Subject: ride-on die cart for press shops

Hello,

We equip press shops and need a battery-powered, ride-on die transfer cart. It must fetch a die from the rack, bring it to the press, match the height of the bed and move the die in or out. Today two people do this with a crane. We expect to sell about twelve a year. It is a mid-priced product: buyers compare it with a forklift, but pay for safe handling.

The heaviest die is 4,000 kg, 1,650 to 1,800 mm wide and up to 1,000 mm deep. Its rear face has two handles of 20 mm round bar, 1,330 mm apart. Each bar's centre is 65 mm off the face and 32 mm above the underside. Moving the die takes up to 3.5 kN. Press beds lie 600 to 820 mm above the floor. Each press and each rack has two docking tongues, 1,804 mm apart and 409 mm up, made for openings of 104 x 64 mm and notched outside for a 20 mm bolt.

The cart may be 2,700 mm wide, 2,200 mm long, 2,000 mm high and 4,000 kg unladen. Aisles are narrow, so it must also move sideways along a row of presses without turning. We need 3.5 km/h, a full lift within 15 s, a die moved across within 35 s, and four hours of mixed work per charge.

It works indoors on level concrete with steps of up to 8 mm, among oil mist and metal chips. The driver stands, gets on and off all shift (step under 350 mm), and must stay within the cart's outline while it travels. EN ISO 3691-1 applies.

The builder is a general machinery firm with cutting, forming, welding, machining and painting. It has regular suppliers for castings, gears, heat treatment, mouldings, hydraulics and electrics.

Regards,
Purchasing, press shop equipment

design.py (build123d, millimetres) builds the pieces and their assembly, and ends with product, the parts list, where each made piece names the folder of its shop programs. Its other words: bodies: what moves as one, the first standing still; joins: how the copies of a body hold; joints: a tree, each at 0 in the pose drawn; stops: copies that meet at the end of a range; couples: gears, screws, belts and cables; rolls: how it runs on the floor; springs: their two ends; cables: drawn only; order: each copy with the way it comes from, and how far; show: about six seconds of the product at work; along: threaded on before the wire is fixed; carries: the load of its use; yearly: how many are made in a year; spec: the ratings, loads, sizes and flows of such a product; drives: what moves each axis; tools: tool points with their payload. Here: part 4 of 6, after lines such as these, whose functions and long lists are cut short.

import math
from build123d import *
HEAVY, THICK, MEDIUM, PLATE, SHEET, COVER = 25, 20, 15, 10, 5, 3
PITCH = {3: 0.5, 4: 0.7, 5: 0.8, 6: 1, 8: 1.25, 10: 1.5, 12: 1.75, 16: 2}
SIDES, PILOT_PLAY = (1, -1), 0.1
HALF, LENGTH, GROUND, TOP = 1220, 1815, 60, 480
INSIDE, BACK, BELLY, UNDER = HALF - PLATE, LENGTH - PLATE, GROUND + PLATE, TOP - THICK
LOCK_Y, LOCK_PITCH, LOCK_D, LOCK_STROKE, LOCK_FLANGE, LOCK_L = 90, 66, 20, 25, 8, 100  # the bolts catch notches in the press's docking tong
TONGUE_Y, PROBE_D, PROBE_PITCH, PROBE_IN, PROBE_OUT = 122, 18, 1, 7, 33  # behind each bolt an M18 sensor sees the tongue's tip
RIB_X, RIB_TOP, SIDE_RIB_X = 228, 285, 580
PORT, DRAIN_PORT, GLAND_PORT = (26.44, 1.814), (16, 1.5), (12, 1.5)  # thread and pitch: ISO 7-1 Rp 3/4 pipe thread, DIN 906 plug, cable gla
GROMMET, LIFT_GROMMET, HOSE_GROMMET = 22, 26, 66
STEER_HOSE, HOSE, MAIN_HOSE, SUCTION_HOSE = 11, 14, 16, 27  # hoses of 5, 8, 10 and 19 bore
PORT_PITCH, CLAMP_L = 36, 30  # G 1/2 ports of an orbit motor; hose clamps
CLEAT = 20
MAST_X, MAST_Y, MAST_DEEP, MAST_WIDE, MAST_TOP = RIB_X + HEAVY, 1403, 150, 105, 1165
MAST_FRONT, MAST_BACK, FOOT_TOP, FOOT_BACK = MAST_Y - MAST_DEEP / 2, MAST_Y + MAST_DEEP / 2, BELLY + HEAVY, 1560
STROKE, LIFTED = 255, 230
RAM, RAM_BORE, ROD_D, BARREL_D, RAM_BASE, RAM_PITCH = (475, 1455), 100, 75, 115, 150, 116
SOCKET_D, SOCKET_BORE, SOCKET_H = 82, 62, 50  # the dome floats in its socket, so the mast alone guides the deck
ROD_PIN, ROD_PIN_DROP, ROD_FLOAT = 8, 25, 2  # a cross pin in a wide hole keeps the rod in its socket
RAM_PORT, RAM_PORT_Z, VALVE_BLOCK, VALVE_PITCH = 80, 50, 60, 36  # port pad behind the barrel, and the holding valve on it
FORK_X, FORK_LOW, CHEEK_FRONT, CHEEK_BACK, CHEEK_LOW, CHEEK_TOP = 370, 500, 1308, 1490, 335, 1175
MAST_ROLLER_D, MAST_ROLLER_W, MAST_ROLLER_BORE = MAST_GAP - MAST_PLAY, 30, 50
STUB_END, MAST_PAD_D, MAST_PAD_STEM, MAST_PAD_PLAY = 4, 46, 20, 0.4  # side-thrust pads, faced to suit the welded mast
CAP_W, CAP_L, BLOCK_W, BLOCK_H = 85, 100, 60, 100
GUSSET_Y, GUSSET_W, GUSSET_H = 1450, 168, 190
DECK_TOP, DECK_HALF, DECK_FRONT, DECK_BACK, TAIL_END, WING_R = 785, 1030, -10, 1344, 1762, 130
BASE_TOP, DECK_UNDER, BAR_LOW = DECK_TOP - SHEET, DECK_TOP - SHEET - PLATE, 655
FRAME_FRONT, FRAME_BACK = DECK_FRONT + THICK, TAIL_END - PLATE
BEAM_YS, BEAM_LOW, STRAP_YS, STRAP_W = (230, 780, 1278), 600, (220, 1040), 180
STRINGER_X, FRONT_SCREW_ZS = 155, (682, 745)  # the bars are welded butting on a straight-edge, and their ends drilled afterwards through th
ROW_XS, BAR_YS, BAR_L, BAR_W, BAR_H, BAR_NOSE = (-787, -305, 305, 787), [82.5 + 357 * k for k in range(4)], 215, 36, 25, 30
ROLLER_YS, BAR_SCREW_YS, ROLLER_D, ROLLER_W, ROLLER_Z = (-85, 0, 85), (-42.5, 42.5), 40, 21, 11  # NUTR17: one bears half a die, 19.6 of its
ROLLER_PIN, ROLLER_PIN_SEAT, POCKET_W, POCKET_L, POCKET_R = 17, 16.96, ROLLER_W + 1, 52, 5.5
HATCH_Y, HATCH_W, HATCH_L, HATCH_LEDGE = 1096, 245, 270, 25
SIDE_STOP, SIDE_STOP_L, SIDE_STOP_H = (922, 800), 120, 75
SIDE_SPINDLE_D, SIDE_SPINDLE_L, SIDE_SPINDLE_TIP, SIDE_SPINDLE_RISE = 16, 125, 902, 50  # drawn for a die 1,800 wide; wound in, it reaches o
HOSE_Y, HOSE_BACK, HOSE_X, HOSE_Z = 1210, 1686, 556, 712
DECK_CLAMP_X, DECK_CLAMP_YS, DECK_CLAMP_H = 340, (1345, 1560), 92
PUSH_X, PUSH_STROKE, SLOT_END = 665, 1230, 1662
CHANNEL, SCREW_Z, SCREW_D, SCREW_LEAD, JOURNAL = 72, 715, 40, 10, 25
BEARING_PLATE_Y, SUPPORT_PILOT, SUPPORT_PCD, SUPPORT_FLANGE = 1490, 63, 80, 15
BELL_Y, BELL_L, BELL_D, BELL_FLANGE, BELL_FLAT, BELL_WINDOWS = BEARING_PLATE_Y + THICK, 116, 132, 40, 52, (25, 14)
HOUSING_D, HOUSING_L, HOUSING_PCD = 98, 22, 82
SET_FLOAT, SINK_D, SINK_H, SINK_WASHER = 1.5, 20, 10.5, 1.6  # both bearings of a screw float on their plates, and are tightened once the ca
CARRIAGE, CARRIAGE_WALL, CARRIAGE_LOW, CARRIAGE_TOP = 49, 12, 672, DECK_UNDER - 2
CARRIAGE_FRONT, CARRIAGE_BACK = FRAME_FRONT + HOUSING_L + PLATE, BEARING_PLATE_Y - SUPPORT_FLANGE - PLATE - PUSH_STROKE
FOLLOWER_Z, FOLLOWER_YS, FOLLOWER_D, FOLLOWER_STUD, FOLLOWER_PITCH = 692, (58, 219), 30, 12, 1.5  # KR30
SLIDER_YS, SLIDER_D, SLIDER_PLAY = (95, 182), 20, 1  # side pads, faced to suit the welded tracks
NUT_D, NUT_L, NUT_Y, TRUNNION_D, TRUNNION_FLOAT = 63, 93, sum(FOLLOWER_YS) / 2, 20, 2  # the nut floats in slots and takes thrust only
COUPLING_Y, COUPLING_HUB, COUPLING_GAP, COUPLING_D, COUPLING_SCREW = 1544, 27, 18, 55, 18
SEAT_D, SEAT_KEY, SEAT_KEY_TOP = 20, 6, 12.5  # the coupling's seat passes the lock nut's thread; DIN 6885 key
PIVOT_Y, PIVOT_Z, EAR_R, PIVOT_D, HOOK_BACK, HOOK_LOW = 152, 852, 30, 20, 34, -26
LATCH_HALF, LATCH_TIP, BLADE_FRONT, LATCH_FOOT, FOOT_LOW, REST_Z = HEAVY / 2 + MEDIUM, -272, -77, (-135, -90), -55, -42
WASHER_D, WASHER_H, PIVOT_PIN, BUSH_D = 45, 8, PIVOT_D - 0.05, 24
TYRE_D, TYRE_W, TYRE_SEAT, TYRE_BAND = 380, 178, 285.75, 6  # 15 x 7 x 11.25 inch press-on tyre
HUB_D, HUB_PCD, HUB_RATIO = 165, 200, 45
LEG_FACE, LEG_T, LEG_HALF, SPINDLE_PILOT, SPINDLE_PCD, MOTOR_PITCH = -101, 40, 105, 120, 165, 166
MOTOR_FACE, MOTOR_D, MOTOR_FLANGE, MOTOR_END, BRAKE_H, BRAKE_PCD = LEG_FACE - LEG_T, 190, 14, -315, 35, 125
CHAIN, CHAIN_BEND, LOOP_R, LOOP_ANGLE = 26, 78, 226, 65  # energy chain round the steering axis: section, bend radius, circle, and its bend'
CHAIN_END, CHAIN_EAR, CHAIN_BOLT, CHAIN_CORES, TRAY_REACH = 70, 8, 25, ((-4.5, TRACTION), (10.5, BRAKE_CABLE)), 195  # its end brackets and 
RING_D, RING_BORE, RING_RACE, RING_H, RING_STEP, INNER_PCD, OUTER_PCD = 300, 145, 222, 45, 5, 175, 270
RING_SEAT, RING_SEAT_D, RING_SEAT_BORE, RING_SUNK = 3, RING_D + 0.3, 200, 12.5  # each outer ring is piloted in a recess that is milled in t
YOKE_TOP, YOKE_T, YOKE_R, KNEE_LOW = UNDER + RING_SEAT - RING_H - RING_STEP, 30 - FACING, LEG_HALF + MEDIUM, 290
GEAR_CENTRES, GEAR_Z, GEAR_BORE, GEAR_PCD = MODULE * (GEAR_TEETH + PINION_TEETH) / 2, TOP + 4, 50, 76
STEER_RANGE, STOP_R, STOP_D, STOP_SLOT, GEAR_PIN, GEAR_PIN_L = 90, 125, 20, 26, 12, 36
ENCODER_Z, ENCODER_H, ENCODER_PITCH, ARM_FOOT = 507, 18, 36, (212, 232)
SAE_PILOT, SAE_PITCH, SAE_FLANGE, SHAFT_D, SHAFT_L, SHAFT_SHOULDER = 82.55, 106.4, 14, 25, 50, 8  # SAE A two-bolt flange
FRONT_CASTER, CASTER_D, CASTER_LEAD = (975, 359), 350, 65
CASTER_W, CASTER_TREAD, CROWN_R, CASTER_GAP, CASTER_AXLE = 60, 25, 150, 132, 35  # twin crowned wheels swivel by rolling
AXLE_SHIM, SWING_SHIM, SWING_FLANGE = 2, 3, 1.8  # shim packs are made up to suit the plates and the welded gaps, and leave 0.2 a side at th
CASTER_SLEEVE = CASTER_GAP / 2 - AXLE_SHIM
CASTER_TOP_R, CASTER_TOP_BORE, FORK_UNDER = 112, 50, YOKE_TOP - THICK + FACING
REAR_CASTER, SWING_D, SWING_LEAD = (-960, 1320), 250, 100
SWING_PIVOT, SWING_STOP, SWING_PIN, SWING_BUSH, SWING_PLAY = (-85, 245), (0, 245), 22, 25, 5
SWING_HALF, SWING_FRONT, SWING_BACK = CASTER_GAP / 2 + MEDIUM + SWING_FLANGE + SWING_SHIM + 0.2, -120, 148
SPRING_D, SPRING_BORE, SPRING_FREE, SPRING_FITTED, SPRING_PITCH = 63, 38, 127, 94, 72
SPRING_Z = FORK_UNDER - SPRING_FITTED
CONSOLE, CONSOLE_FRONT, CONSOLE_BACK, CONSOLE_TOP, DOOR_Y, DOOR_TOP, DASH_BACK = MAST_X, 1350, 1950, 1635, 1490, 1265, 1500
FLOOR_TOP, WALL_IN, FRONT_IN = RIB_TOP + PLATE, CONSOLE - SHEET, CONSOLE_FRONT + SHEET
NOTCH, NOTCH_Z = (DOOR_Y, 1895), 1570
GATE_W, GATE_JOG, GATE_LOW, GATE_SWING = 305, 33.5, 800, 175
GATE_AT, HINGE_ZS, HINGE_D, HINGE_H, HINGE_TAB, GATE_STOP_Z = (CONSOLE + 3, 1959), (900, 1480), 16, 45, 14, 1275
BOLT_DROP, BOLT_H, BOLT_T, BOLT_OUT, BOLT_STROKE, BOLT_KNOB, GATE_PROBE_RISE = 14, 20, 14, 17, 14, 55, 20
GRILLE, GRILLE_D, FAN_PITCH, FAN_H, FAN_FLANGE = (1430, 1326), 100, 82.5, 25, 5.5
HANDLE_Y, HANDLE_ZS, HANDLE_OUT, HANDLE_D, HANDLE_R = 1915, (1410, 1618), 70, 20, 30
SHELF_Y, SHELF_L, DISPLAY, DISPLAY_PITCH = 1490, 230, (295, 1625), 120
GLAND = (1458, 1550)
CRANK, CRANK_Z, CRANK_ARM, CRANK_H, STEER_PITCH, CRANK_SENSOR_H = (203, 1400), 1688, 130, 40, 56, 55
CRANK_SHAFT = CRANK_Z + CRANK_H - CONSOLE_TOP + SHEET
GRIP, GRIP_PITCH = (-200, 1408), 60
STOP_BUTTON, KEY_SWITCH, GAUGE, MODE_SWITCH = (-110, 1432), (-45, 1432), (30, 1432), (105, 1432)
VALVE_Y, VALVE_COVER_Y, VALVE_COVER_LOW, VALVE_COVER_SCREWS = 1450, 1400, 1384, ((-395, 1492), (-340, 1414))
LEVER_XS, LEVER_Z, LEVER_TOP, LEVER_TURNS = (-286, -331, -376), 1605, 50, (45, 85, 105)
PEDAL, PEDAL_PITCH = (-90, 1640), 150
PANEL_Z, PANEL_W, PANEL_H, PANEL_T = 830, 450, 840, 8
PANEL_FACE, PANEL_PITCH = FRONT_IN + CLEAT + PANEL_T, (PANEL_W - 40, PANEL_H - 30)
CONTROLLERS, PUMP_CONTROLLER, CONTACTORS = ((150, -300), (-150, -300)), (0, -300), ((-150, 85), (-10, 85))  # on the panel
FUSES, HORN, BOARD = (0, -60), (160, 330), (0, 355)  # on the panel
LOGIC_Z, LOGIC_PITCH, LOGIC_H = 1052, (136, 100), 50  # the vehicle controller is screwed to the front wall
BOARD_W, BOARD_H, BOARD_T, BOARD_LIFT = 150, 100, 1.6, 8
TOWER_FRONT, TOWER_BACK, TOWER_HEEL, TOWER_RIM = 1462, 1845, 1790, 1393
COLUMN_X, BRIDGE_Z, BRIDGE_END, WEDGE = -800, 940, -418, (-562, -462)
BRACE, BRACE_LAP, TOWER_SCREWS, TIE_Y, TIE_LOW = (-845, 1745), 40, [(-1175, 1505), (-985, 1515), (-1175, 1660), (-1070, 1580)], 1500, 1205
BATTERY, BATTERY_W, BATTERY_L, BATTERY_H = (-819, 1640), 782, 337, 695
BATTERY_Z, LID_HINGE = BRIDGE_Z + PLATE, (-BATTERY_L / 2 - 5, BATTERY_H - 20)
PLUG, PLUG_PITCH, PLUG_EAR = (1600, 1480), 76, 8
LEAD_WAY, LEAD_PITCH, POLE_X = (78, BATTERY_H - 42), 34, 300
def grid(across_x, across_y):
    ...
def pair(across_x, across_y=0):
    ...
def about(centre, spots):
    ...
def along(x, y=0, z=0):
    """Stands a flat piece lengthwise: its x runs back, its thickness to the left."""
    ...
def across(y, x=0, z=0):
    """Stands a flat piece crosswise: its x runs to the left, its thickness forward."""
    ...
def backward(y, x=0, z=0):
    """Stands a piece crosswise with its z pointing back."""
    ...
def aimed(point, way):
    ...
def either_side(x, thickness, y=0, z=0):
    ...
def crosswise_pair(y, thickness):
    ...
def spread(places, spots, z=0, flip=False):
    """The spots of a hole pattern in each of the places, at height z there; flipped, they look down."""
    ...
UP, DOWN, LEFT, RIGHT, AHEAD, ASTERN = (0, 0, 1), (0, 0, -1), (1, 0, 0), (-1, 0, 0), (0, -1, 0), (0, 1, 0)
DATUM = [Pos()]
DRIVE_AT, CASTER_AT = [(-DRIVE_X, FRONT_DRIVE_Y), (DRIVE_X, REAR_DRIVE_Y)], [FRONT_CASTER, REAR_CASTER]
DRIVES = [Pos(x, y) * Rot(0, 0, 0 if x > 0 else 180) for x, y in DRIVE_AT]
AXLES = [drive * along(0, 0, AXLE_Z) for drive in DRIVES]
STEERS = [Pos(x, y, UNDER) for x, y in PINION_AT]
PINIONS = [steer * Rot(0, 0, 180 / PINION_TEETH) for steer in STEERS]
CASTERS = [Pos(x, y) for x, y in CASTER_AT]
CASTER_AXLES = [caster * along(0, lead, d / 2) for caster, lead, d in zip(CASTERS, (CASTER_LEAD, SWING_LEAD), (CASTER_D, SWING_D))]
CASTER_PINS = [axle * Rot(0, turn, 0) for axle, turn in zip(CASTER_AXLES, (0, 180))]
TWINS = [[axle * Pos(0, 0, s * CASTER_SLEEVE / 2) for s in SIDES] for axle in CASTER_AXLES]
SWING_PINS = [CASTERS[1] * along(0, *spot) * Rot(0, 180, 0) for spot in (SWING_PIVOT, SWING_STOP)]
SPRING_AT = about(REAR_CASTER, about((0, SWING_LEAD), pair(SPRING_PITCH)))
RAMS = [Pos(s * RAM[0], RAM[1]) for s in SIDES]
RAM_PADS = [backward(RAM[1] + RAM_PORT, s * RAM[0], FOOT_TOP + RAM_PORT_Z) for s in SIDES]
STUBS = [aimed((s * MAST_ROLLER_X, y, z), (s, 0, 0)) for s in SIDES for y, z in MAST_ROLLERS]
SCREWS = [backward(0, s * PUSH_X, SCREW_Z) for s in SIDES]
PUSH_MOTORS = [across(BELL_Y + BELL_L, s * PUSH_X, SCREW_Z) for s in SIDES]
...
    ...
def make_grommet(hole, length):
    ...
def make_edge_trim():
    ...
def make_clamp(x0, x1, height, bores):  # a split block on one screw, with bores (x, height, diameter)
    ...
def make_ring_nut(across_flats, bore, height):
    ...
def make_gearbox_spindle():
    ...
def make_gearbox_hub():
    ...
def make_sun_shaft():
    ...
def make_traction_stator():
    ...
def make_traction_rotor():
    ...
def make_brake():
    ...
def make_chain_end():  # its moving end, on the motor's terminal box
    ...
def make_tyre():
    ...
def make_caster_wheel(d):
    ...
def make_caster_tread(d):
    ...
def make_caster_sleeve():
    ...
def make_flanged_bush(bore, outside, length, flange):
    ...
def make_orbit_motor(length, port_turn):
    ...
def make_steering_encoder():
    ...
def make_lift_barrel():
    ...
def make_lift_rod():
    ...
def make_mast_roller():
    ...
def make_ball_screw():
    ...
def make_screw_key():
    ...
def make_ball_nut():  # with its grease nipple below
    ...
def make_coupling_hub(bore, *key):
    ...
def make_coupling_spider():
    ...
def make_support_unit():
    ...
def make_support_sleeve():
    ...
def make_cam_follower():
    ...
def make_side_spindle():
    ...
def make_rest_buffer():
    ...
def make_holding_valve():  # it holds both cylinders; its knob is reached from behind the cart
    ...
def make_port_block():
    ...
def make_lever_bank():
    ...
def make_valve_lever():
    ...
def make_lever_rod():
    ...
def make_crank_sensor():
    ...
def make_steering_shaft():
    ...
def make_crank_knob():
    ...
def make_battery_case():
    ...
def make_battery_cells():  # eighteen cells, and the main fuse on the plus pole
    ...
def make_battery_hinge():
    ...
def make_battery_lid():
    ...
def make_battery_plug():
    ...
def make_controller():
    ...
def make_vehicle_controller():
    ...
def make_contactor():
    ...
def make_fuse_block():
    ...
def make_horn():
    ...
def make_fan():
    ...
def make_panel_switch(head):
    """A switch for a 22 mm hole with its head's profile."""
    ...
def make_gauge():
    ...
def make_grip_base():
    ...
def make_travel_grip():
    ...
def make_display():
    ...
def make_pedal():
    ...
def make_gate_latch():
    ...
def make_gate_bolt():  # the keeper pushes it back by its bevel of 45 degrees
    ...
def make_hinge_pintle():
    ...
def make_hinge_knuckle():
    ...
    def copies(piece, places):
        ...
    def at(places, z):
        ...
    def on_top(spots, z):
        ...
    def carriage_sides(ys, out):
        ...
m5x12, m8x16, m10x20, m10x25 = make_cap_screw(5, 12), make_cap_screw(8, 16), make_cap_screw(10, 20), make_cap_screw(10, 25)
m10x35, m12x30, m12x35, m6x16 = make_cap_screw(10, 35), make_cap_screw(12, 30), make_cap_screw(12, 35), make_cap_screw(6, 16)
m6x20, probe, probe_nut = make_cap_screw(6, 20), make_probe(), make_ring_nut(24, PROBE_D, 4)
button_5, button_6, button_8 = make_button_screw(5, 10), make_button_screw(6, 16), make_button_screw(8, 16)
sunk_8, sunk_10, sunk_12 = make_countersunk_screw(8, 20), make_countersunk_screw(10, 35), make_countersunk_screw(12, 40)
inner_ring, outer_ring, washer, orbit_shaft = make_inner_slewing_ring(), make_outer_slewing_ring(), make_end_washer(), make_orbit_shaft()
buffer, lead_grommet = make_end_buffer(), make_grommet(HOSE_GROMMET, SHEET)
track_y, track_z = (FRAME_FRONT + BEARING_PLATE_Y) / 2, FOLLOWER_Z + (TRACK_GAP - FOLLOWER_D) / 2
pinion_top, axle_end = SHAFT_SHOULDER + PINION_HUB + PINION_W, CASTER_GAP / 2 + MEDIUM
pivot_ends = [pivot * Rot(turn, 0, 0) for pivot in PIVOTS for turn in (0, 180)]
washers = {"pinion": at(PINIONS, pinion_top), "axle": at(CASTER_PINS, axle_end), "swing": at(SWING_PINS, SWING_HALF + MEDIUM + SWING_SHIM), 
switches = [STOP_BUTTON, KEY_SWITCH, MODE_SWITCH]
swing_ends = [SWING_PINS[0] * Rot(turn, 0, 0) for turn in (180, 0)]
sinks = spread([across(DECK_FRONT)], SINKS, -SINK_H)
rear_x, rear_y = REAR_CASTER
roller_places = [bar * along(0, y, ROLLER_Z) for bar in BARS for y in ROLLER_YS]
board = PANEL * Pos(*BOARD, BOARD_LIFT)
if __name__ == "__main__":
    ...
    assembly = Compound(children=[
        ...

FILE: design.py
        *copies(make_yoke_top(), at(DRIVES, YOKE_TOP - YOKE_T)),  # Yoke top
        *copies(make_yoke_leg(), at(AXLES, MOTOR_FACE)),  # Yoke leg
        *copies(make_yoke_gusset(), [drive * across(y) for drive in DRIVES for y in (YOKE_R, -LEG_HALF)]),  # Yoke gusset
        *copies(make_chain_tray(), CHAIN_TRAYS),  # Chain tray
        *copies(make_steering_spindle(), on_top(DRIVE_AT, YOKE_TOP)),  # Steering spindle
        *copies(inner_ring, at(DRIVES, YOKE_TOP)),  # Steering inner ring
        *copies(outer_ring, at(DRIVES, YOKE_TOP)),  # Steering outer ring
        *copies(make_cap_screw(12, 55), spread(DRIVES, INNER_BOLTS, YOKE_TOP + RING_H - RING_SUNK)),  # Yoke screw
        *copies(sunk_12, spread(DRIVES, OUTER_BOLTS, TOP)),  # Steering ring screw
        *copies(make_steering_stop(), spread(on_top(DRIVE_AT, UNDER + RING_SEAT + 2), [(0, -STOP_R)])),  # Steering stop
        *copies(make_steering_gear(), on_top(DRIVE_AT, GEAR_Z)),  # Steering gear
        *copies(make_ring(GEAR_PIN + 0.04, 7.5, GEAR_PIN_L), spread(on_top(DRIVE_AT, GEAR_Z + THICK - GEAR_PIN_L), [(0, GEAR_PCD / 2)])),  # Gear pin
        *copies(m10x35, spread(DRIVES, GEAR_BOLTS, GEAR_Z + THICK)),  # Gear screw
        *copies(make_orbit_motor(150, 90), STEERS),  # Steering motor
        *copies(orbit_shaft, PINIONS),  # Steering motor shaft
        *copies(m12x30, spread(STEERS, SAE_BOLTS, -SAE_FLANGE, True)),  # Steering motor screw
        *copies(make_steering_pinion(), at(PINIONS, SHAFT_SHOULDER)),  # Steering pinion
        *copies(washer, washers["pinion"]),  # Pinion washer
        *copies(sunk_8, at(washers["pinion"], WASHER_H)),  # Pinion screw
        *copies(make_steering_encoder(), on_top(DRIVE_AT, ENCODER_Z)),  # Steering encoder
        *copies(make_encoder_arm(), on_top(DRIVE_AT, TOP)),  # Encoder arm
        *copies(make_button_screw(4, 10), spread(on_top(DRIVE_AT, ENCODER_Z + ENCODER_H), pair(ENCODER_PITCH), COVER)),  # Encoder screw
        *copies(button_6, spread(on_top(DRIVE_AT, TOP), ARM_BOLTS, COVER)),  # Encoder arm screw
        *copies(make_gearbox_spindle(), AXLES),  # Gearbox spindle
        *copies(make_gearbox_hub(), AXLES),  # Gearbox hub
        *copies(make_sun_shaft(), AXLES),  # Sun shaft
        *copies(make_countersunk_screw(12, 55), spread(AXLES, SPINDLE_BOLTS, MOTOR_FACE, True)),  # Gearbox screw
        *copies(make_traction_stator(), AXLES),  # Traction stator
        *copies(make_traction_rotor(), AXLES),  # Traction rotor
        *copies(m10x35, spread(AXLES, MOTOR_BOLTS, MOTOR_FACE - MOTOR_FLANGE, True)),  # Traction motor screw
        *copies(make_brake(), at(AXLES, MOTOR_END)),  # Brake
        *copies(make_cap_screw(6, 35), spread(AXLES, BRAKE_BOLTS, MOTOR_END - BRAKE_H + 10, True)),  # Brake screw
        *copies(make_chain_end(), CHAIN_ENDS),  # Chain end
        *copies(m6x20, spread(CHAIN_ENDS, pair(2 * CHAIN_BOLT), CHAIN_EAR)),  # Chain end screw
        *copies(make_rim_band(), AXLES),  # Rim band
        *copies(make_wheel_disc(), AXLES),  # Wheel disc
        *copies(make_ring(TYRE_SEAT + 2 * TYRE_BAND, TYRE_SEAT, TYRE_W), at(AXLES, -TYRE_W / 2)),  # Tyre band
        *copies(make_tyre(), AXLES),  # Tyre
        *copies(m12x35, spread(AXLES, HUB_BOLTS, THICK)),  # Wheel screw

        CASTERS[0] * Pos(0, 0, FORK_UNDER) * make_caster_top(),  # Caster top-1
        *copies(make_caster_leg(), [CASTER_AXLES[0] * Pos(0, 0, z) for z in (CASTER_GAP / 2, -axle_end)]),  # Caster leg
        CASTERS[1] * Pos(0, 0, FORK_UNDER) * make_swing_top(),  # Swing top-1
        *copies(make_swing_leg(), [CASTERS[1] * side for side in either_side(SWING_HALF, MEDIUM)]),  # Swing leg
        *copies(make_swing_arm(), [CASTERS[1] * side for side in either_side(CASTER_GAP / 2, MEDIUM)]),  # Swing arm
        Pos(rear_x, rear_y + SWING_LEAD, SPRING_Z - MEDIUM) * make_swing_bridge(),  # Swing bridge-1
        *copies(make_spring_seat(), [Pos(rear_x, rear_y + SWING_LEAD, z) for z in (FORK_UNDER - PLATE, SPRING_Z)]),  # Spring seat
        *copies(make_ring(SPRING_D, SPRING_BORE, SPRING_FITTED), on_top(SPRING_AT, SPRING_Z)),  # Caster spring
        *copies(make_flanged_bush(SWING_PIN, SWING_BUSH, MEDIUM - 0.5, SWING_FLANGE), at(swing_ends, axle_end)),  # Swing bush
        *copies(make_ring(32, SWING_PIN + 0.1, SWING_SHIM), at(swing_ends, SWING_HALF - SWING_SHIM) + at(SWING_PINS, SWING_HALF + MEDIUM)),  # Swing shim
        *copies(make_swing_pin(), at(SWING_PINS, -SWING_HALF - MEDIUM)),  # Swing pin
        *copies(washer, washers["swing"]),  # Swing washer
        *copies(sunk_8, at(washers["swing"], WASHER_H)),  # Swing screw
        *copies(inner_ring, at(CASTERS, YOKE_TOP)),  # Caster inner ring
        *copies(outer_ring, at(CASTERS, YOKE_TOP)),  # Caster outer ring
        *copies(make_cap_screw(12, 50), spread(CASTERS, INNER_BOLTS, YOKE_TOP + RING_H - RING_SUNK)),  # Caster top screw
        *copies(sunk_12, spread(CASTERS, OUTER_BOLTS, TOP)),  # Caster ring screw
        *copies(make_caster_wheel(CASTER_D), TWINS[0]),  # Caster wheel
        *copies(make_caster_tread(CASTER_D), TWINS[0]),  # Caster tread
        *copies(make_caster_sleeve(), TWINS[0]),  # Caster bearing
        *copies(make_caster_wheel(SWING_D), TWINS[1]),  # Swing wheel
        *copies(make_caster_tread(SWING_D), TWINS[1]),  # Swing tread
        *copies(make_caster_sleeve(), TWINS[1]),  # Swing bearing
        *copies(make_ring(45, CASTER_AXLE + 0.1, AXLE_SHIM), [axle * Pos(0, 0, z) for axle in CASTER_AXLES for z in (CASTER_SLEEVE, -CASTER_GAP / 2)]),  # Axle shim
        *copies(make_caster_axle(), at(CASTER_PINS, -axle_end)),  # Caster axle
        *copies(washer, washers["axle"]),  # Axle washer
        *copies(sunk_8, at(washers["axle"], WASHER_H)),  # Axle screw

        *copies(make_lift_barrel(), at(RAMS, FOOT_TOP)),  # Lift cylinder
        *copies(make_lift_rod(), at(RAMS, FOOT_TOP + HEAVY + LIFTED)),  # Lift rod
        *copies(make_cap_screw(12, 40), spread(RAMS, RAM_BOLTS, FOOT_TOP + THICK)),  # Cylinder screw
        RAM_PADS[0] * make_holding_valve(),  # Holding valve-1
        RAM_PADS[1] * make_port_block(),  # Port block-1
        *copies(make_cap_screw(8, 75), spread(RAM_PADS, VALVE_BOLTS, VALVE_BLOCK)),  # Holding valve screw
        *copies(make_rod_socket(), at(RAMS, DECK_UNDER - SOCKET_H)),  # Rod socket
        *copies(make_thrust_pad(), at(RAMS, DECK_UNDER - PLATE)),  # Thrust pad
        *copies(make_rod_ring(), at(RAMS, DECK_UNDER - SOCKET_H + 5)),  # Rod ring
        *copies(make_ring(ROD_PIN + 0.04, 5, SOCKET_D - 2), [ram * backward(1 - SOCKET_D / 2, 0, DECK_UNDER - ROD_PIN_DROP) for ram in RAMS]),  # Rod pin
        *copies(make_fork(), either_side(FORK_X, HEAVY)),  # Fork
        *copies(make_roller_stub(), STUBS),  # Roller stub
        *copies(make_mast_pad(), at(STUBS, STUB_END)),  # Mast pad
        *copies(make_mast_roller(), [stub * Pos(0, 0, z) for stub in STUBS for z in (MAST_ROLLER_W, 0)]),  # Mast roller
        *copies(make_cross_beam(), [across(y) for y in BEAM_YS]),  # Cross beam
        *copies(make_stringer(), either_side(STRINGER_X - THICK / 2, THICK)),  # Stringer
        across(CHEEK_FRONT + MEDIUM) * make_backrest(),  # Backrest-1
        *copies(make_cheek_cap(), [Pos(s * (FORK_X - CAP_W / 2), MAST_Y, CHEEK_TOP - PLATE) * Rot(0, 0, 180 * (s > 0)) for s in SIDES]),  # Cheek cap
        *copies(make_cheek_block(), crosswise_pair(CHEEK_FRONT + MEDIUM, MEDIUM)),  # Cheek block
        *copies(make_cheek_bar(), either_side(FORK_X - HEAVY, HEAVY)),  # Cheek bar
        *copies(make_cheek_doubler(), either_side(FORK_X + HEAVY, SHEET)),  # Cheek doubler
        *copies(make_gusset(), crosswise_pair(GUSSET_Y, PLATE)),  # Gusset
        Pos(0, 0, DECK_UNDER) * make_deck_base(),  # Deck base-1
        *copies(make_inner_side_bar(), either_side(PUSH_X - CHANNEL - THICK, THICK)),  # Inner side bar
        *copies(make_outer_side_bar(), either_side(PUSH_X + CHANNEL, THICK)),  # Outer side bar
        *copies(make_track(), [across(track_y, s * (PUSH_X + way * CHANNEL), track_z) * Rot(0, 0, 90 * s * way) for s in SIDES for way in (-1, 1)]),  # Track
        *copies(make_under_strap(), [Pos(s * (FORK_X + HEAVY + PUSH_X + CHANNEL + THICK) / 2, y, BAR_LOW - MEDIUM) for s in SIDES for y in STRAP_YS]),  # Under strap
        *copies(make_outrigger(), [crosswise_pair(y + THICK / 2, THICK)[k] for k in (0, 1) for y in STRAP_YS]),  # Outrigger
        *copies(make_bearing_plate(), at(SCREWS, BEARING_PLATE_Y)),  # Bearing plate
        *copies(make_bell_housing(), at(SCREWS, BELL_Y)),  # Bell housing
        *copies(make_tail_plate(), at(SCREWS, FRAME_BACK)),  # Tail plate
        *copies(m10x25, spread(SCREWS, TAIL_BOLTS, TAIL_END)),  # Tail screw
        across(FRAME_FRONT) * make_front_plate(),  # Front plate-1
        *copies(sunk_10, spread([across(DECK_FRONT)], FRONT_BOLTS)),  # Front plate screw
        *copies(make_pin_socket(), on_top(PIN_AT, DECK_UNDER)),  # Pin socket
        *copies(make_retaining_pin(), on_top(PIN_AT, DECK_UNDER)),  # Retaining pin
        *copies(make_side_stop(), either_side(SIDE_STOP[0], HEAVY, SIDE_STOP[1], BASE_TOP)),  # Side stop
        *copies(make_side_spindle(), [aimed((s * (SIDE_SPINDLE_TIP + SIDE_SPINDLE_L), SIDE_STOP[1], BASE_TOP + SIDE_SPINDLE_RISE), (s, 0, 0)) for s in SIDES]),  # Side spindle
        Pos(0, 0, BASE_TOP) * make_deck_plate(),  # Deck plate-1
        *copies(button_8, on_top(DECK_BOLTS, DECK_TOP)),  # Deck screw with thread lock
        Pos(0, HATCH_Y, DECK_UNDER - PLATE) * make_hatch_ledge(),  # Hatch ledge-1
        Pos(0, HATCH_Y, DECK_UNDER) * make_hatch(),  # Hatch-1
        *copies(button_5, on_top(about((0, HATCH_Y), HATCH_BOLTS), DECK_UNDER + COVER)),  # Hatch screw with thread lock
        *copies(make_roller_bar(), BARS),  # Roller bar
        *copies(make_ring(ROLLER_D, ROLLER_PIN, ROLLER_W), at(roller_places, -ROLLER_W / 2)),  # Die roller
        *copies(make_roller_pin(), roller_places),  # Roller pin
        *copies(make_countersunk_screw(8, 35), on_top(BAR_BOLTS, BASE_TOP + BAR_H)),  # Roller bar screw
        *copies(make_rest_buffer(), spread(DATUM, BUFFER_AT, DECK_UNDER, True)),  # Rest buffer
        *copies(make_grommet(HOSE_GROMMET, HEAVY), [aimed((s * (FORK_X + HEAVY), HOSE_Y, HOSE_Z), (s, 0, 0)) for s in SIDES]),  # Fork grommet
        *copies(make_grommet(HOSE_GROMMET, THICK), [aimed((s * (PUSH_X - CHANNEL - THICK), HOSE_BACK, HOSE_Z), (-s, 0, 0)) for s in SIDES]),  # Tail grommet
        *copies(make_clamp(-10, 29, DECK_CLAMP_H, [(16, DECK_UNDER - HOSE_Z + s * PORT_PITCH / 2, HOSE) for s in SIDES]), DECK_CLAMPS),  # Deck clamp
        *copies(make_cap_screw(6, 100), at(DECK_CLAMPS, DECK_CLAMP_H)),  # Deck clamp screw

        *copies(make_ball_screw(), SCREWS),  # Ball screw
        *copies(make_screw_key(), at(SCREWS, COUPLING_Y + 2)),  # Screw key
        *copies(make_ball_nut(), at(SCREWS, NUT_Y)),  # Ball nut
        *copies(make_screw_hood(), at(SCREWS, CARRIAGE_FRONT - PLATE + 0.5)),  # Screw hood
        *copies(make_support_unit(), at(SCREWS, BEARING_PLATE_Y)),  # Support unit
        *copies(make_support_sleeve(), at(SCREWS, BEARING_PLATE_Y)),  # Support bearing
        *copies(make_cap_screw(8, 40), spread(SCREWS, SUPPORT_BOLTS, BEARING_PLATE_Y - SUPPORT_FLANGE + 8.5, True)),  # Support screw
        *copies(make_ring_nut(35, JOURNAL, 14), at(SCREWS, BEARING_PLATE_Y + 37)),  # Lock nut
        *copies(make_coupling_hub(SEAT_D, SEAT_KEY, SEAT_KEY_TOP), SCREW_HUBS),  # Screw hub
        *copies(make_coupling_hub(SHAFT_D), MOTOR_HUBS),  # Coupling hub
        *copies(make_coupling_spider(), at(SCREWS, COUPLING_Y + COUPLING_HUB)),  # Coupling spider
        *copies(make_set_screw(8, 12), [hub * aimed((0, -d / 2 - 11.99, COUPLING_SCREW), AHEAD) for hubs in zip(SCREW_HUBS, MOTOR_HUBS) for hub, d in zip(hubs, (SEAT_D, SHAFT_D))]),  # Coupling screw
        *copies(make_orbit_motor(131, 0), [motor * Rot(0, 0, 180 * (s > 0)) for motor, s in zip(PUSH_MOTORS, SIDES)]),  # Pusher motor
        *copies(orbit_shaft, PUSH_MOTORS),  # Pusher motor shaft
        *copies(m12x30, spread(PUSH_MOTORS, SAE_BOLTS, -SAE_FLANGE, True)),  # Pusher motor screw

        *copies(make_bearing_housing(), at(SCREWS, FRAME_FRONT)),  # Bearing housing
        *copies(make_ring(16, 8.4, SINK_WASHER), sinks),  # Housing washer
        *copies(make_cap_screw(8, 25), at(sinks, SINK_WASHER)),  # Housing screw
        *copies(make_ring(33.6, JOURNAL, 15), at(SCREWS, FRAME_FRONT + HOUSING_L - 15)),  # Front bearing inner ring
        *copies(make_ring(52, 33.7, 15), at(SCREWS, FRAME_FRONT + HOUSING_L - 15)),  # Front bearing outer ring
        *copies(buffer, at(SCREWS, CARRIAGE_FRONT - PLATE)),  # Front buffer
        *copies(buffer, at(SCREWS, CARRIAGE_BACK + PUSH_STROKE)),  # Rear buffer
        *copies(make_carriage_top(), [Pos(s * PUSH_X, 0, CARRIAGE_TOP - PLATE) for s in SIDES]),  # Carriage top
        *copies(make_carriage_side(), [Pos(s * PUSH_X, 0) * side for s in SIDES for side in either_side(CARRIAGE - CARRIAGE_WALL, CARRIAGE_WALL)]),  # Carriage side
        *copies(make_cam_follower(), carriage_sides(FOLLOWER_YS, CARRIAGE)),  # Cam follower
        *copies(make_ring_nut(18, FOLLOWER_STUD, 10.8), at(carriage_sides(FOLLOWER_YS, CARRIAGE - CARRIAGE_WALL), -10.8)),  # Follower nut
        *copies(make_carriage_pad(), [place * Rot(180, 0, 0) for place in carriage_sides(SLIDER_YS, CARRIAGE)]),  # Carriage pad
        *copies(make_pusher_blade(), at(PIVOTS, -THICK / 2)),  # Pusher blade
        *copies(make_flanged_bush(PIVOT_D, BUSH_D, 9.5, 2), at(pivot_ends, THICK / 2)),  # Latch bush
        *copies(make_latch_pin(), PIVOTS),  # Latch pin
        *copies(washer, washers["latch"]),  # Latch washer
        *copies(sunk_8, at(washers["latch"], WASHER_H)),  # Latch screw
        *copies(make_latch_cheek(), [pivot * Pos(0, 0, z) for pivot in PIVOTS for z in (LATCH_HALF - MEDIUM, -LATCH_HALF)]),  # Latch cheek
        *copies(make_latch_hook(), at(PIVOTS, -HEAVY / 2)),  # Latch hook
        *copies(make_ring_nut(13, 8, 4), RESTS),  # Rest nut
        *copies(make_cap_screw(8, 20), at(RESTS, BLADE_FRONT - LATCH_FOOT[1] - 8)),  # Rest screw
        *copies(make_latch_strap(), on_top([(s * PUSH_X, PIVOT_Y - 68) for s in SIDES], PIVOT_Z + EAR_R)),  # Latch strap

        Pos(0, 0, RIB_TOP) * make_operator_floor(),  # Operator floor-1
        Pos(0, 0, RIB_TOP) * make_edge_trim(),  # Edge trim-1
        aimed((*PEDAL, RIB_TOP), DOWN) * make_grommet(GROMMET, PLATE),  # Pedal grommet-1
        Pos(0, 0, FLOOR_TOP) * make_floor_mat(),  # Floor mat-1
        Pos(*PEDAL, FLOOR_TOP) * make_pedal(),  # Pedal-1
        *copies(button_6, on_top(about(PEDAL, pair(PEDAL_PITCH)), FLOOR_TOP + 8)),  # Pedal screw
        Pos() * make_console_shell(),  # Console shell-1
        *copies(make_grille(), GRILLES),  # Grille
        *copies(make_fan(), at(GRILLES, SHEET)),  # Fan
        *copies(make_cap_screw(4, 10), spread(GRILLES, pair(FAN_PITCH, FAN_PITCH), SHEET + FAN_FLANGE)),  # Fan screw
        *copies(make_grab_handle(), [Location(Plane((s * CONSOLE, HANDLE_Y, HANDLE_ZS[0]), UP, (s, 0, 0))) for s in SIDES]),  # Grab handle
        Pos(CONSOLE, SHELF_Y, NOTCH_Z) * make_display_shelf(),  # Display shelf-1
        Pos(*DISPLAY, NOTCH_Z + SHEET) * make_display(),  # Display-1
        *copies(button_6, spread(DATUM, about(DISPLAY, pair(0, DISPLAY_PITCH)), NOTCH_Z, True)),  # Display screw
        aimed((CONSOLE, *GLAND), LEFT) * make_gland(),  # Cable gland-1
        *copies(make_hip_pad(), [along(WALL_IN - THICK, 1740, NOTCH_Z - 138), along(-WALL_IN, 1740, CONSOLE_TOP - 138), GATE * across(GATE_JOG - SHEET / 2, 133 - GATE_W, CONSOLE_TOP - 138)]),  # Hip pad
        GATE * make_gate(),  # Gate-1
        GATE * Pos(0, 0, GATE_STOP_Z) * make_gate_stop(),  # Gate stop-1
        CATCH * make_gate_latch(),  # Gate latch-1
        CATCH * make_gate_bolt(),  # Gate bolt-1
        *copies(button_6, spread([CATCH], CATCH_BOLTS, -SHEET, True)),  # Gate latch screw
        along(-CONSOLE - PLATE) * make_gate_keeper(),  # Gate keeper-1
        GATE_PROBE * Pos(0, 0, -6) * probe,  # Gate sensor-1
        *copies(make_hinge_pintle(), [GATE * Pos(0, 0, z) for z in HINGE_ZS]),  # Hinge pintle
        *copies(make_hinge_knuckle(), [GATE * Pos(0, 0, z) for z in HINGE_ZS]),  # Hinge knuckle
        across(DOOR_Y + SHEET) * make_console_back(),  # Console back-1
        COVER_PLACES["Console top"] * make_console_top(),  # Console top-1
        COVER_PLACES["Console door"] * make_console_door(),  # Console door-1
        *copies(make_panel_rail(), [along(0, FRONT_IN + CLEAT / 2, PANEL_Z + s * PANEL_PITCH[1] / 2) for s in SIDES]),  # Panel rail
        PANEL * Pos(0, 0, -PANEL_T) * make_panel(),  # Panel-1
        *copies(m6x20, spread([PANEL], grid(*PANEL_PITCH))),  # Panel rail screw
        *copies(make_controller(), spread([PANEL], CONTROLLERS)),  # Traction controller
        PANEL * Pos(*PUMP_CONTROLLER) * make_controller(),  # Pump controller-1
        backward(FRONT_IN, 0, LOGIC_Z) * make_vehicle_controller(),  # Vehicle controller-1
        *copies(make_button_screw(5, 12), spread([across(CONSOLE_FRONT, 0, LOGIC_Z)], grid(*LOGIC_PITCH))),  # Vehicle controller screw
        *copies(make_contactor(), spread([PANEL], CONTACTORS)),  # Contactor
        PANEL * Pos(*FUSES) * make_fuse_block(),  # Fuse block-1
        PANEL * Pos(*HORN) * make_horn(),  # Horn-1
        *copies(m6x16, spread([PANEL], [*CONTROLLER_BOLTS, *CONTACTOR_BOLTS, *FUSE_BOLTS, *about(HORN, [(0, -45)])], 8)),  # Panel screw
        *copies(make_ring(4.2, 3, PANEL_T + BOARD_LIFT), spread([PANEL], about(BOARD, BOARD_BOLTS), -PANEL_T)),  # Standoff
        board * make_interlock_board(),  # Interlock board-1
        *copies(make_cap_screw(3, 6), spread([board], BOARD_BOLTS, BOARD_T)),  # Board screw
        Pos(*STOP_BUTTON, CONSOLE_TOP) * make_panel_switch([(20, 5), (20, 14), (40, 14), (40, 26, 8), (0, 28)]),  # Stop button-1
        Pos(*KEY_SWITCH, CONSOLE_TOP) * make_panel_switch([(22, 5), (22, 14), (8, 14), (8, 34), (0, 34)]),  # Key switch-1
        Pos(*MODE_SWITCH, CONSOLE_TOP) * make_panel_switch([(24, 5), (20, 22, 3), (0, 22)]),  # Mode switch-1
        *copies(make_ring_nut(28, 22, 6), on_top(switches, CONSOLE_TOP - SHEET - 6)),  # Switch nut
        Pos(*GAUGE, CONSOLE_TOP) * make_gauge(),  # Battery gauge-1
        Pos(*GAUGE, CONSOLE_TOP - SHEET - 6) * make_ring_nut(60, 52, 6),  # Gauge nut-1
        Pos(*GRIP, CONSOLE_TOP) * make_grip_base(),  # Grip base-1
        Pos(*GRIP, CONSOLE_TOP) * make_travel_grip(),  # Travel grip-1
        *copies(button_5, on_top(about(GRIP, grid(GRIP_PITCH, GRIP_PITCH)), CONSOLE_TOP + 4)),  # Grip screw
        Pos(*CRANK, CONSOLE_TOP - SHEET) * make_crank_sensor(),  # Crank sensor-1
        Pos(*CRANK, CONSOLE_TOP - SHEET) * make_steering_shaft(),  # Steering shaft-1
        *copies(button_8, on_top(about(CRANK, grid(STEER_PITCH, STEER_PITCH)), CONSOLE_TOP)),  # Crank sensor screw
        across(CRANK[1] + THICK / 2, CRANK[0], CRANK_Z) * make_steering_crank(),  # Steering crank-1
        across(CRANK[1] + THICK / 2, CRANK[0], CRANK_Z + 14) * make_ring(4.04, 2.4, THICK),  # Crank pin-1
        Pos(*CRANK, CRANK_Z + CRANK_H) * button_8,  # Crank screw-1
        Pos(CRANK[0] + CRANK_ARM, CRANK[1], CRANK_Z + CRANK_H) * make_crank_knob(),  # Crank knob-1
        Pos() * make_lever_bank(),  # Lever bank-1
        *copies(m8x16, spread([along(-WALL_IN)], BANK_BOLTS)),  # Lever bank screw
        *copies(lead_grommet, [aimed((-CONSOLE, VALVE_Y, PLUG[1]), RIGHT), BATTERY_PLACE * along(BATTERY_W / 2, *LEAD_WAY)]),  # Lead grommet
        *copies(make_valve_lever(), LEVERS),  # Valve lever
        *copies(make_lever_rod(), [lever * Pos(0, 0, LEVER_TOP) * Rot(0, 0, turn) for lever, turn in zip(LEVERS, LEVER_TURNS)]),  # Lever rod
        COVER_PLACES["Valve cover"] * make_valve_cover(),  # Valve cover-1
        *copies(button_5, on_top(VALVE_COVER_SCREWS, CONSOLE_TOP)),  # Valve cover screw

        Pos() * make_tower_wrap(),  # Tower wrap-1
        Pos(0, 0, TOP) * make_tower_foot(),  # Tower foot-1
        Pos(0, 0, TOP) * make_column_wall(),  # Column wall-1
        Pos(0, 0, BRIDGE_Z) * make_battery_tray(),  # Battery tray-1
        across(TOWER_BACK) * make_pocket_back(),  # Pocket back-1
        along(BRIDGE_END - SHEET) * make_pocket_end(),  # Pocket end-1
        across(TOWER_BACK - SHEET, BATTERY[0], BATTERY_Z + 50) * make_battery_stop(),  # Battery stop-1
        COVER_PLACES["Tower tie"] * make_tower_tie(),  # Tower tie-1
        *copies(make_cap_screw(16, 40), on_top(TOWER_SCREWS, TOP + THICK)),  # Tower screw
        along(BRIDGE_END + CLEAT, *PLUG) * make_battery_plug(),  # Battery plug-1
        BATTERY_PLACE * make_battery_case(),  # Battery case-1
        BATTERY_PLACE * make_battery_cells(),  # Battery cells-1
        BATTERY_PLACE * make_battery_hinge(),  # Battery hinge-1
        BATTERY_PLACE * make_battery_lid(),  # Battery lid-1
    ])


# ---------------------------------------------------------------- product

ORANGE, BLACK, YELLOW, GREY, BRIGHT, CREAM = "#f2690d paint", "#19191b paint", "#f7c600 paint", "#3a3b3e paint", "zinc steel", "#dcd49c plastic"
S355, S235, C45, ALLOY, ALUMINIUM = "structural steel S355", "mild steel S235", "steel C45", "alloy steel 42CrMo4", "aluminium 5052-H32"
WEAR, BRONZE = "wear steel 450 HB", "phosphor bronze"


def made(material, finish, *names):
    return {name: {"folder": name.lower().replace(" ", "_"), "material": material, "finish": finish} for name in names}


def standard(size, finish, *names):
    return {name: {"bought": size, "finish": finish} for name in names}


def unit(name, finish, grams, threads=(), material="steel"):
    return {"bought": name, "finish": finish, "material": material, "grams": grams, **({"threads": list(threads)} if threads else {})}


def thread(d, start, end, male=False, pitch=None):
    return {"male": male, "d": d, "pitch": pitch or PITCH[d], "from": list(start), "to": list(end)}


def tapped(d, spots, z0, z1):
    return [thread(d, (x, y, z0), (x, y, z1)) for x, y in spots]


def nth(k, *names):
    """The k-th share of each piece: "Name" is one copy a share, ("Name", 6) six."""
    return [f"{name}-{(k - 1) * count + i + 1}" for name, count in (n if isinstance(n, tuple) else (n, 1) for n in names) for i in range(count)]


def one(*names):
    return nth(1, *names)


def two(*names):
    return nth(1, *names) + nth(2, *names)


def joined(how, piece, *others):
    return [[piece, other, how] for other in others]


def put(names, way=UP, travel=100):
    return {"put": list(names), "from": list(way), "travel": travel}


def group(name, *steps):
    return {"group": name, "steps": list(steps)}


def hinge(name, on, moves, at, axis, **more):
    return {"name": name, "type": "hinge", "on": on, "moves": moves, "at": list(at), "axis": list(axis), **more}


def slide(name, on, moves, at, axis, reach, **more):
    return {"name": name, "type": "slide", "on": on, "moves": moves, "at": list(at), "axis": list(axis), "range": reach, **more}


def cleat_steps(piece, hosts):
    """Puts the cleats on these hosts, mostly from above, or the screws of these covers, each from the way that it faces."""
    ways = {}
    for k, (host, cover, _, place) in enumerate(CLEATS, 1):
        if (host if piece == "Cleat" else cover) in hosts:
            way = tuple(round(v) for v in Plane(place).z_dir)
            if piece == "Cleat":
                way = UP if host != "Console shell-1" else ASTERN if cover == "Console door" else way
            ways.setdefault(way, []).append(f"{piece}-{k}")
    return [put(names, way, 30) for way, names in ways.items()]


SLEWING_RING = "slewing ring 145 x 300 x 50, tapped outer ring"
HUB_GEARBOX, TRACTION_MOTOR = f"planetary hub gearbox {HUB_RATIO}:1", "AC traction motor 36 V 2.5 kW with encoder"
TYRE = "press-on polyurethane tyre 15 x 7 x 11.25"
CASTER_WHEEL, SWING_WHEEL = (f"crowned polyurethane wheel {d} x {CASTER_W} with taper roller bearings, {kg} kg" for d, kg in ((CASTER_D, 1500), (SWING_D, 1100)))
STEERING_MOTOR, PUSHER_MOTOR = "hydraulic orbit motor 200 cm3, SAE A, 140 bar", "hydraulic orbit motor 40 cm3, SAE A, 140 bar"
CYLINDER = f"single-acting hydraulic cylinder {RAM_BORE} bore x {STROKE} stroke with breather, valve pad and domed rod end, 100 bar"
BALL_SCREW, SUPPORT = f"ball screw {SCREW_D} x {SCREW_LEAD} with machined ends and trunnion nut", "flanged fixed bearing unit for a 25 journal, with a thrust bearing pair"
COUPLING = f"jaw coupling {COUPLING_D} x {2 * COUPLING_HUB + COUPLING_GAP}, keyed bores {SEAT_D} and {SHAFT_D}, 35 N m"
CONTROL_VALVE = "valve block, 5 proportional sections 36 V 25 W, main relief 160 bar, port reliefs 140 bar (steering), 50 bar (lift) and 25 bar (pushers)"
LEVER_BANK, CRANK_SENSOR = "bank of 3 sprung control levers, CAN", "steer-by-wire crank sensor, two channels, with friction drag, CAN"
DOCKING_LOCK = f"solenoid locking bolt {LOCK_D} x {LOCK_STROKE} stroke, sprung shut, with position switch, 36 V 30 W"
GATE_LATCH = f"slam latch with knob, bolt {BOLT_H} x {BOLT_T}, sprung shut with 10 N over {BOLT_STROKE} stroke, holds 5 kN"
PROBE = f"inductive sensor M{PROBE_D} x {PROBE_PITCH}, flush, 8 mm range, 36 V, two antivalent PNP outputs"
GATE_HINGE = f"weld-on rising hinge {HINGE_D} x {2 * HINGE_H}, self-closing"
JOYSTICK, TRACTION_BATTERY = "travel joystick with horn button", "lead-acid traction battery 36 V 340 Ah in steel case, with a 300 A fuse on its plus pole"
RING_THREADS = tapped(12, OUTER_BOLTS, RING_H + RING_STEP, RING_STEP)
SHAFT_THREAD = tapped(8, [(0, 0)], SHAFT_L, SHAFT_L - 18)
PANEL_THREAD, GAUGE_THREAD = [thread(22, (0, 0, 0), (0, 0, -16), True, 1.5)], [thread(52, (0, 0, 0), (0, 0, -16), True, 1.5)]

PIECES = {
    **made(S355, ORANGE, "Belly plate", "Cross member", "Main rib", "Side rib", "Bumper", "Rear plate", "Left inner wall", "Right inner wall", "Ledge angle", "Tank bulkhead", "Bulkhead", "Tank floor",
           "Corner plate", "Docking socket", "Left housing top", "Right housing top", "Tank cover", "Left skirt", "Right skirt", "Guide bar", "Cleat", "Panel rail", "Mast foot", "Mast web", "Mast flange", "Mast stay",
           "Mast tie", "Operator floor", "Tower foot", "Battery tray", "Battery stop", "Cheek doubler", "Gusset", "Pusher blade", "Latch hook", "Steering stop", "Gate stop", "Gate keeper", "Hatch ledge"),
    **made(S235, ORANGE, "Right cover", "Cover cap", "Caster cover", "Rear cover", "Dial box", "Console shell", "Grille", "Grab handle", "Display shelf", "Console top", "Console back", "Console door", "Gate", "Valve cover",
           "Tower wrap", "Column wall", "Pocket back", "Pocket end", "Tower tie", "Deck plate", "Hatch"),
    **made(S355, BLACK, "Strap hanger", "Yoke top", "Yoke leg", "Yoke gusset", "Steering spindle", "Rim band", "Wheel disc", "Caster top", "Caster leg", "Rod socket", "Fork", "Roller stub", "Cross beam", "Stringer", "Backrest",
           "Deck base", "Inner side bar", "Outer side bar", "Track", "Under strap", "Outrigger", "Bearing plate", "Chain tray", "Tail plate", "Front plate", "Pin socket", "Side stop", "Carriage top", "Carriage side",
           "Latch cheek", "Latch strap", "Cheek cap", "Cheek block", "Cheek bar", "Swing top", "Swing leg", "Swing arm", "Swing bridge", "Spring seat"),
    **made(S235, "blackened steel", "Dial"),
    **made(S235, BRIGHT, "Strap clamp", "Pointer post", "Pointer", "Encoder arm"),
    **made(S235, BLACK, "Screw hood"),
    **made(C45, "blackened steel", "Steering gear", "Roller bar", "Roller pin", "Bearing housing", "Bell housing"),
    **made(ALLOY, "blackened steel", "Steering pinion", "Caster axle", "Swing pin", "Latch pin", "Retaining pin"),
    **made(WEAR, "steel", "Thrust pad"),
    **made(BRONZE, "bronze", "Mast pad", "Carriage pad"),
    **{name: {"folder": "end_washer", "material": S235, "finish": BRIGHT} for name in ("Pinion washer", "Axle washer", "Swing washer", "Latch washer")},
    **made(ALUMINIUM, "aluminium", "Panel", "Steering crank"),
    **made("rubber NBR", "black rubber", "Floor mat", "Tank gasket"),
    **{name: {"folder": "end_buffer", "material": "rubber NBR", "finish": "black rubber"} for name in ("Front buffer", "Rear buffer")},
    **made("foam", "black rubber", "Hip pad", "Rod ring"),
    **made("FR4", "green plastic", "Interlock board"),

    # Every screw of a wheel, gear, ring, axle, coupling, carriage, latch, encoder or cover goes in with medium thread lock.
    **standard("ISO4762 M3x6", BRIGHT, "Board screw"),
    **standard("ISO4762 M4x10", BRIGHT, "Fan screw"),
    **standard("ISO4762 M5x12", BRIGHT, "Sensor screw", "Filler screw"),
    **standard("ISO4762 M6x16", BRIGHT, "Panel screw", "Tank cover screw"),
    **standard("ISO4762 M6x20", BRIGHT, "Panel rail screw", "Energy chain screw", "Chain end screw"),
    **standard("ISO4762 M6x35", BRIGHT, "Brake screw"),
    **standard("ISO4762 M6x90", BRIGHT, "Pointer screw"),
    **standard("ISO4762 M6x100", BRIGHT, "Deck clamp screw"),
    **standard("ISO4762 M8x16", BRIGHT, "Lock screw", "Lever bank screw"),
    **standard("ISO4762 M8x20", BRIGHT, "Rest screw"),
    **standard("ISO4035 M8", BRIGHT, "Rest nut"),
    **standard("ISO4032 M12x1.5", BRIGHT, "Follower nut"),
    **standard("ISO4762 M8x25", "blackened steel", "Housing screw"),
    **standard("ISO7089 M8", "blackened steel", "Housing washer"),
    **standard("ISO4762 M8x40", BRIGHT, "Support screw"),
    **standard("ISO4762 M8x75", BRIGHT, "Holding valve screw"),
    **standard("ISO4762 M10x20", BRIGHT, "Pump screw", "Control valve screw"),
    **standard("ISO4762 M10x25", "blackened steel", "Strap screw", "Tail screw"),
    **standard("ISO4762 M10x35", BRIGHT, "Gear screw", "Traction motor screw"),
    **standard("ISO4762 M12x30", BRIGHT, "Pusher motor screw", "Steering motor screw"),
    **standard("ISO4762 M12x35", BRIGHT, "Wheel screw"),
    **standard("ISO4762 M12x40", BRIGHT, "Cylinder screw"),
    **standard("ISO4762 M12x50", BRIGHT, "Caster top screw"),
    **standard("ISO4762 M12x55", BRIGHT, "Yoke screw"),
    **standard("ISO4762 M16x40", BRIGHT, "Tower screw"),
    **standard("ISO7380 M4x10", BRIGHT, "Encoder screw"),
    **standard("ISO7380 M5x10", BRIGHT, "Grip screw", "Valve cover screw", "Hatch screw with thread lock"),
    **standard("ISO7380 M5x12", BRIGHT, "Vehicle controller screw"),
    **standard("ISO7380 M6x16", BRIGHT, "Cover screw", "Encoder arm screw", "Pedal screw", "Display screw", "Gate latch screw"),
    **standard("ISO7380 M8x16", BRIGHT, "Deck screw with thread lock", "Crank sensor screw", "Crank screw"),
    **standard("ISO10642 M8x20", BRIGHT, "Pinion screw", "Axle screw", "Swing screw", "Latch screw"),
    **standard("ISO10642 M8x35", "blackened steel", "Roller bar screw"),
    **standard("ISO10642 M10x35", "blackened steel", "Front plate screw"),
    **standard("ISO10642 M12x40", BRIGHT, "Steering ring screw"),
    **standard("ISO10642 M12x40", ORANGE, "Caster ring screw"),  # flush, and painted over
    **standard("ISO10642 M12x55", BRIGHT, "Gearbox screw"),
    **standard("ISO4026 M8x12", "blackened steel", "Coupling screw"),
    **standard(f"STANDOFF M3x{PANEL_T + BOARD_LIFT}", BRIGHT, "Standoff"),
    **standard("GLAND M12", "chrome", "Cable gland"),
    **standard("BEARING 6205", "steel", "Front bearing inner ring", "Front bearing outer ring"),

    "Steering inner ring": unit(SLEWING_RING, "blackened steel", 7300),
    "Steering outer ring": unit(SLEWING_RING, "blackened steel", 9700, RING_THREADS),
    "Caster inner ring": unit(SLEWING_RING, "blackened steel", 7300),
    "Caster outer ring": unit(SLEWING_RING, "blackened steel", 9700, RING_THREADS),
    "Ring bed": unit("steel-filled epoxy resin for levelling slewing rings", GREY, 70, material="epoxy resin"),
    "Steering motor": unit(STEERING_MOTOR, GREY, 5900),
    "Steering motor shaft": unit(STEERING_MOTOR, "steel", 1000, SHAFT_THREAD),
    "Gear pin": unit(f"spring pin ISO 8752 {GEAR_PIN} x {GEAR_PIN_L}", "blackened steel", 20, material="spring steel"),
    "Steering encoder": unit("absolute hollow-shaft encoder 12 mm, CAN", "black plastic", 90, tapped(4, pair(ENCODER_PITCH), ENCODER_H, ENCODER_H - 10), "aluminium"),
    "Gearbox spindle": unit(HUB_GEARBOX, BLACK, 13000, tapped(12, SPINDLE_BOLTS, LEG_FACE, LEG_FACE + 17)),
    "Gearbox hub": unit(HUB_GEARBOX, BLACK, 19000, tapped(12, HUB_BOLTS, 0, -18)),
    "Sun shaft": unit(HUB_GEARBOX, "steel", 1100),
    "Traction stator": unit(TRACTION_MOTOR, "aluminium", 15000,
                            [*tapped(6, BRAKE_BOLTS, MOTOR_END, MOTOR_END + 14), *[thread(6, (x, y, z), (x - math.copysign(16, x), y, z)) for x, y, z in TERMINAL_BOLTS]], "aluminium"),
    "Traction rotor": unit(TRACTION_MOTOR, "steel", 8000),
    "Brake": unit("spring-applied brake 36 V 30 W, 30 N m", BRIGHT, 3200),
    "Tyre band": unit(TYRE, GREY, 7600),
    "Tyre": unit(TYRE, CREAM, 8400, material="polyurethane"),
    "Caster wheel": unit(CASTER_WHEEL, BLACK, 15000),
    "Caster tread": unit(CASTER_WHEEL, CREAM, 1700, material="polyurethane"),
    "Caster bearing": unit(CASTER_WHEEL, "steel", 1500),
    "Swing wheel": unit(SWING_WHEEL, BLACK, 7000),
    "Swing tread": unit(SWING_WHEEL, CREAM, 1200, material="polyurethane"),
    "Swing bearing": unit(SWING_WHEEL, "steel", 1500),
    "Caster spring": unit(f"die spring ISO 10243, medium load, {SPRING_D} x {SPRING_BORE}, free length {SPRING_FREE}, 168 N/mm", "blue paint", 850, material="spring steel"),
    "Swing bush": unit(f"flanged bronze bush {SWING_PIN} x {SWING_BUSH} x 16", "bronze", 18, material="sintered bronze"),
    "Swing shim": unit(f"pack of shim rings DIN 988 {SWING_PIN} x 32, {SWING_SHIM} thick", "steel", 10),
    "Axle shim": unit(f"pack of shim rings DIN 988 {CASTER_AXLE} x 45, {AXLE_SHIM} thick", "steel", 10),
    **{name: unit(PROBE, "chrome", 45, [thread(PROBE_D, (0, 0, -PROBE_IN), (0, 0, PROBE_OUT), True, PROBE_PITCH)], "brass") for name in ("Tongue sensor", "Gate sensor")},
    "Sensor nut": unit(f"sensor nut M{PROBE_D} x {PROBE_PITCH}", "chrome", 8, [thread(PROBE_D, (0, 0, 0), (0, 0, 4), pitch=PROBE_PITCH)], "brass"),
    "Gate latch": unit(GATE_LATCH, BRIGHT, 750, tapped(6, CATCH_BOLTS, 0, 15)),
    "Gate bolt": unit(GATE_LATCH, "steel", 220),
    "Lock solenoid": unit(DOCKING_LOCK, BRIGHT, 1250),
    "Lock bolt": unit(DOCKING_LOCK, "steel", 180),
    "Hinge pintle": unit(GATE_HINGE, ORANGE, 95),
    "Hinge knuckle": unit(GATE_HINGE, ORANGE, 60),
    "Static strap": unit("conductive earthing strap 36 x 3", "black rubber", 20, material="rubber"),
    "Lift cylinder": unit(CYLINDER, ORANGE, 15000, [thread(8, (x, RAM_PORT, RAM_PORT_Z + z), (x, RAM_PORT - 18, RAM_PORT_Z + z)) for x, z in VALVE_BOLTS]),
    "Rod pin": unit(f"spring pin ISO 8752 {ROD_PIN} x {SOCKET_D - 2}", "blackened steel", 19, material="spring steel"),
    "Lift rod": unit(CYLINDER, "chrome", 14500),
    "Mast roller": unit(f"mast roller bearing {MAST_ROLLER_BORE} x {MAST_ROLLER_D} x {MAST_ROLLER_W}", "steel", 1600),
    "Die roller": unit(f"sealed track roller NUTR17, {ROLLER_PIN} x {ROLLER_D} x {ROLLER_W}", "blackened steel", 150),
    "Rest buffer": unit("polyurethane buffer 70 x 60, 90 Shore A, M10 stud", "black rubber", 330, [thread(10, (0, 0, 0), (0, 0, 0.5 - PLATE), True)], "polyurethane"),
    "Cam follower": unit("cam follower KR30, 30 x 14, stud M12 x 1.5", "steel", 90, [thread(FOLLOWER_STUD, (0, 0, -11), (0, 0, -25), True, FOLLOWER_PITCH)]),
    "Side spindle": unit(f"cast-iron star grip 80 with stud M{SIDE_SPINDLE_D} x {SIDE_SPINDLE_L}", "blackened steel", 650, [thread(SIDE_SPINDLE_D, (0, 0, 0), (0, 0, -SIDE_SPINDLE_L), True)]),
    "Latch bush": unit("flanged sintered bronze bush 20 x 24 x 11.5", "bronze", 14, material="sintered bronze"),
    "Ball screw": unit(BALL_SCREW, "steel", 13500, [thread(JOURNAL, (0, 0, BEARING_PLATE_Y + 36), (0, 0, COUPLING_Y - 2), True, 1.5)]),
    "Ball nut": unit(BALL_SCREW, "steel", 1400),
    **{name: unit(COUPLING, "blackened steel", grams, [thread(8, (0, -COUPLING_D / 2, COUPLING_SCREW), (0, -bore / 2, COUPLING_SCREW))]) for name, bore, grams in (("Screw hub", SEAT_D, 490), ("Coupling hub", SHAFT_D, 450))},
    "Coupling spider": unit(COUPLING, "red plastic", 20, material="polyurethane"),
    "Screw key": unit(f"parallel key DIN 6885 {SEAT_KEY} x {SEAT_KEY} x 22", "steel", 6),
    "Support unit": unit(SUPPORT, "blackened steel", 1000),
    "Support bearing": unit(SUPPORT, "steel", 400),
    "Lock nut": unit("shaft lock nut M25 x 1.5", "blackened steel", 60, [thread(JOURNAL, (0, 0, 0), (0, 0, 14), pitch=1.5)]),
    "Pusher motor": unit(PUSHER_MOTOR, GREY, 4600),
    "Pusher motor shaft": unit(PUSHER_MOTOR, "steel", 1000, SHAFT_THREAD),
    "Pump unit": unit("hydraulic gear pump 10 cm3 with filter and AC motor 36 V 3 kW with encoder, 28 l/min at 40 bar, 7 l/min at 160 bar", "aluminium", 27000),
    "Holding valve": unit("flanged load-holding seat valve 30 l/min with balance port, lowering flow limiter and manual knob, 36 V 20 W", "aluminium", 1100, material="aluminium"),
    "Port block": unit("flanged port block G 1/2", "aluminium", 500, material="aluminium"),
    "Tank fitting": unit("tank port with strainer, taper thread ISO 7-1 R 3/4, set in thread sealant", BRIGHT, 190, [thread(PORT[0], (0, 0, 0), (0, 0, -14), True, PORT[1])]),
    "Drain plug": unit("taper plug DIN 906 M16 x 1.5", BRIGHT, 13, [thread(DRAIN_PORT[0], (0, 0, 0), (0, 0, -PLATE), True, DRAIN_PORT[1])]),

    **{name: unit(f"sleeve grommet {hole} x {length}", "black rubber", grams, material="rubber NBR") for name, hole, length, grams in (
        ("Cable grommet", GROMMET, THICK, 5), ("Pedal grommet", GROMMET, PLATE, 3), ("Hose grommet", LIFT_GROMMET, THICK, 6),
        ("Fork grommet", HOSE_GROMMET, HEAVY, 21), ("Tail grommet", HOSE_GROMMET, THICK, 17), ("Lead grommet", HOSE_GROMMET, SHEET, 7))},
    "Edge trim": unit("self-adhesive edge trim 10 x 2", "black rubber", 28, material="rubber NBR"),
    "Energy chain": unit(f"rotary energy chain {CHAIN} x {CHAIN}, bend radius {CHAIN_BEND}, 620 long, with fixed end bracket and strain relief", "black plastic", 330, material="PA6-GF30"),
    "Chain end": unit(f"flanged end bracket with strain relief for an energy chain {CHAIN} x {CHAIN}", "black plastic", 30, material="PA6-GF30"),
    "Deck clamp": unit("stacked hose clamp 2 x 14", "black plastic", 75, material="PP"),
    "Filler cap": unit("flanged filler-breather with strainer and dipstick", ORANGE, 250),
    "Control valve": unit(CONTROL_VALVE, "aluminium", 19000, material="aluminium"),
    "Lever bank": unit(LEVER_BANK, BLACK, 1200, [*[thread(8, (-CONSOLE, *spot), (-CONSOLE - 16, *spot)) for spot in BANK_BOLTS], *tapped(5, VALVE_COVER_SCREWS, CONSOLE_TOP - COVER, CONSOLE_TOP - 15)], "aluminium"),
    "Valve lever": unit(LEVER_BANK, "black rubber", 120, tapped(8, [(0, 0)], LEVER_TOP, LEVER_TOP - 16)),
    "Lever rod": unit("valve handle M8 with ball knob", "blackened steel", 65, [thread(8, (0, 0, 0), (0, 0, -12), True)]),
    "Crank sensor": unit(CRANK_SENSOR, BLACK, 1100, tapped(8, grid(STEER_PITCH, STEER_PITCH), 0, -16), "aluminium"),
    "Steering shaft": unit(CRANK_SENSOR, "steel", 150, tapped(8, [(0, 0)], CRANK_SHAFT, CRANK_SHAFT - 20)),
    "Crank pin": unit(f"spring pin ISO 8752 4 x {THICK}", "blackened steel", 1.3, material="spring steel"),
